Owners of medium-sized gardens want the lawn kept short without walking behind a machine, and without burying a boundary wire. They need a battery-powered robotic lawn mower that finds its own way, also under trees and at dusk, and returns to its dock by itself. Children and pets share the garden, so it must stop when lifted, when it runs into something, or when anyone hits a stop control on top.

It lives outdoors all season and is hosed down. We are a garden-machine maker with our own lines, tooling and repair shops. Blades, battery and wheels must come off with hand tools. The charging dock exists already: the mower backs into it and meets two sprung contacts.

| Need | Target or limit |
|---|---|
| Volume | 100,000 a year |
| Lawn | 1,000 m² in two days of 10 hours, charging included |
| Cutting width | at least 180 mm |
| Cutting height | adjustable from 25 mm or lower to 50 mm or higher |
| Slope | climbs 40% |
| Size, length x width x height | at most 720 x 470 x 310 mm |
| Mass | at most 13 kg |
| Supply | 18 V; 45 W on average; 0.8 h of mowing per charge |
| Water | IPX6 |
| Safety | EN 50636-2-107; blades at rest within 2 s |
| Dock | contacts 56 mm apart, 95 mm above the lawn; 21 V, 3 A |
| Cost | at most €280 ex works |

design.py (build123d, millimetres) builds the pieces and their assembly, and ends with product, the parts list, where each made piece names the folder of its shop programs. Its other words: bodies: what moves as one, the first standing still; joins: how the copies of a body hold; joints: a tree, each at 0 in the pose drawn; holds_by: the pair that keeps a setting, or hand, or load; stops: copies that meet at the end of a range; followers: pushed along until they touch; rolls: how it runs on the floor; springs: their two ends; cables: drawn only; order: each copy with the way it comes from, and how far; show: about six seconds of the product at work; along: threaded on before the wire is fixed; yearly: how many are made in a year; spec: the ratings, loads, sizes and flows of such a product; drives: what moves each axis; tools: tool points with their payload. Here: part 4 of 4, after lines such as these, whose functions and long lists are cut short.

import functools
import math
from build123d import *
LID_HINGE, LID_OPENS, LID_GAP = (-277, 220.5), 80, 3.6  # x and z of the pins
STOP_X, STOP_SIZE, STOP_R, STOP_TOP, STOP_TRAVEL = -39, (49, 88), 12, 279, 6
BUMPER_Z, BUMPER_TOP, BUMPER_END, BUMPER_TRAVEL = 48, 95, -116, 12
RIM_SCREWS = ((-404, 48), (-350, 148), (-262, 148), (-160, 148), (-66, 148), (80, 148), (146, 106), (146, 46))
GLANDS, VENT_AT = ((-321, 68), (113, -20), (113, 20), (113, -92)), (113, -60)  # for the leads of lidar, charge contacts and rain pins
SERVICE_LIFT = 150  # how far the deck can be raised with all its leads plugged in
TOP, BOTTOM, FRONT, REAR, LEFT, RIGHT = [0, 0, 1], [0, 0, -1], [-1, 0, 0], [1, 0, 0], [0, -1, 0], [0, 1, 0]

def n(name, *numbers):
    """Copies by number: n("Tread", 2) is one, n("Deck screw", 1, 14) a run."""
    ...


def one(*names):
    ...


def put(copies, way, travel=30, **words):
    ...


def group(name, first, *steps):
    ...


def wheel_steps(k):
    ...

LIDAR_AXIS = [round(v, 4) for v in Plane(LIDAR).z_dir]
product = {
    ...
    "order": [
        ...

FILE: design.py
        group("cup", one("Motor cup"), put(n("Cup sleeve", 1, 4), BOTTOM), put(one("Motor seal"), TOP, 130), put(one("Blade motor", "Blade shaft"), TOP, 130), put(n("Cup screw", 1, 4), BOTTOM), put(one("Disc hub"), BOTTOM), put(one("Hub screw"), BOTTOM), put(one("Set screw"), REAR, 40)),
        put(["@cup"], TOP, 160),
        # The lower clamp is crimped on the bench; the upper one while the tub is bare, and the cup can be held from above
        group("shield", one("Shield"), put(one("Shield seal"), TOP), group("bellows", one("Bellows"), put(n("Bellows clamp", 1), BOTTOM), put(n("Bellows clamp", 2), TOP)), put(["@bellows"], TOP, 40)),
        put(["@shield"], BOTTOM, 120), put(n("Shield screw", 1, 4), BOTTOM, 80),
        group("boards", one("Main board"), put(n("Standoff", 1, 4), TOP), put(n("Standoff screw", 1, 4), BOTTOM), put(one("Mapping module"), TOP), put(n("Module screw", 1, 4), TOP), put(one("Heat sink"), TOP)),
        put(one("Heat spreader"), TOP, 80), put(one("Thermal pad"), TOP, 70), put(["@boards"], TOP, 70), put(n("Board screw", 1, 4), TOP, 70),

        group("deck", one("Deck"), *(put(n("Gland body", k) + n("Gland seal", k) + n("Gland dome nut", k), TOP, 120) for k in range(1, len(GLANDS) + 1)), put(n("Gland locknut", 1, len(GLANDS)), BOTTOM),
              put(one("Vent"), TOP), put(one("Vent nut"), BOTTOM), put(one("Display"), TOP, 70), put(one("Key mat"), BOTTOM, 70), put(one("Key board"), BOTTOM, 60),
              put(n("Key screw", 1, 4), BOTTOM, 60), put(n("Hall board", 5, 6), BOTTOM, 90), put(n("Hall screw", 5, 8), BOTTOM, 90), put(one("Knob seal"), TOP, 70),
              group("knob", one("Height knob"), put(one("Detent spring"), BOTTOM, 40), put(one("Detent ball"), BOTTOM)), put(["@knob"], TOP, 80),
              put(one("Yoke"), BOTTOM, 60), put(one("Knob washer"), BOTTOM, 60), put(one("Knob screw"), BOTTOM, 60), put(one("Lid"), TOP, 70),
              *({"put": n("Hinge pin", k), "path": [[0, way * 16, 0], [0, 0, -4], [-40, 0, 0]]} for k, way in ((1, -1), (2, 1))), put(one("Hinge strip"), TOP, 70), put(n("Strip screw", 1, 2), BOTTOM, 70),
              group("panel", one("Top panel"), put(n("Stop spring", 1, 2), TOP), group("stop", one("Stop cap"), put(n("Stop magnet", 1, 2), BOTTOM)), put(["@stop"], TOP, 40),
                    put(n("Stop washer", 1, 2), BOTTOM), put(n("Stop screw", 1, 2), BOTTOM)), put(["@panel"], TOP, 50), put(n("Panel screw", 1, 4), BOTTOM, 110),
              group("lidar", one("Lidar bracket"), put(one("Lidar"), LIDAR_AXIS), put(one("Collar ring"), LIDAR_AXIS), put(n("Lidar screw", 1, 4), [-v for v in LIDAR_AXIS], 50)), put(["@lidar"], TOP, 130), put(n("Bracket screw", 1, 4), TOP, 130)),
        put(one("Gasket"), TOP, 60), put(["@deck"], TOP, SERVICE_LIFT), put(n("Deck screw", 1, 2 * len(RIM_SCREWS)), TOP, 140), put(one("Nose fascia"), BOTTOM, 170), put(n("Fascia screw", 1, 2), BOTTOM, 110),
        group("skirt", one("Rear skirt"), put(n("Terminal nut", 1, 2), TOP), put(n("Charge contact", 1, 2), TOP), put(n("Contact screw", 1, 2), TOP)), put(["@skirt"], BOTTOM, 120), put(n("Skirt screw", 1, 4), BOTTOM, 120),
        put(n("Charge terminal", 1, 2), TOP, 60), put(n("Terminal screw", 1, 2), TOP, 60),
        group("shell", one("Shell"), put(one("Left scoop"), LEFT, 60), put(one("Right scoop"), RIGHT, 60), put(n("Nose fin", 1, 2), BOTTOM, 70), put(n("Fin screw", 1, 4), BOTTOM, 70),
              put(n("Rain pin", 1, 2), TOP, 50), put(one("Rain plug"), BOTTOM, 120)),
        put(["@shell"], TOP, 200), put(n("Shell screw", 1, 6), BOTTOM, 240), put(one("Lidar collar"), LIDAR_AXIS, 100),
        group("battery", one("Battery"), put(one("Battery pad"), TOP)), put(["@battery"], BOTTOM, 100), put(one("Hatch seal"), BOTTOM, 70), put(one("Battery hatch"), BOTTOM, 70), put(n("Hatch screw", 1, 6), BOTTOM, 80),
        group("bumper", one("Bumper"), put(n("Bumper magnet", 1, 2), TOP), put(n("Bumper spring", 1, 2), TOP)), put(["@bumper"], BOTTOM, 120), put(n("Bumper washer", 1, 4), BOTTOM, 100), put(n("Bumper screw", 1, 4), BOTTOM, 110),
        group("disc", one("Blade disc"), put(n("Blade insert", 1, 3), BOTTOM), put(n("Blade", 1, 3), BOTTOM), put(n("Blade screw", 1, 3), BOTTOM)), put(["@disc"], BOTTOM, 60), put(n("Disc screw", 1, 3), BOTTOM, 60),
        *wheel_steps(1), *wheel_steps(2),
    ],
    "show": [
        {"move": {"lid": LID_OPENS}, "seconds": 0.7}, {"move": {"height knob": -54}, "seconds": 0.7}, {"move": {"lid": 0}, "seconds": 0.6},
        {"move": {"blade disc": -2880, "roll": 500}, "seconds": 2.2, "steady": True}, {"move": {"bumper": BUMPER_TRAVEL, "blade disc": -3240}, "seconds": 0.3, "steady": True},
        {"move": {"bumper": 0, "roll": 200, "left caster.turn": 180, "right caster.turn": -180, "blade disc": -5040}, "seconds": 1.4, "steady": True},
        {"move": {"stop": STOP_TRAVEL}, "seconds": 0.3}, {"move": {"stop": 0}, "seconds": 0.3},
    ],
    # The rating is IPX6, with no figure for dust
    "spec": {"size": [643, 419, 279], "grams": 11700, "volts": 18, "watts": 45, "ip": 66, "run_hours": 0.8},
}
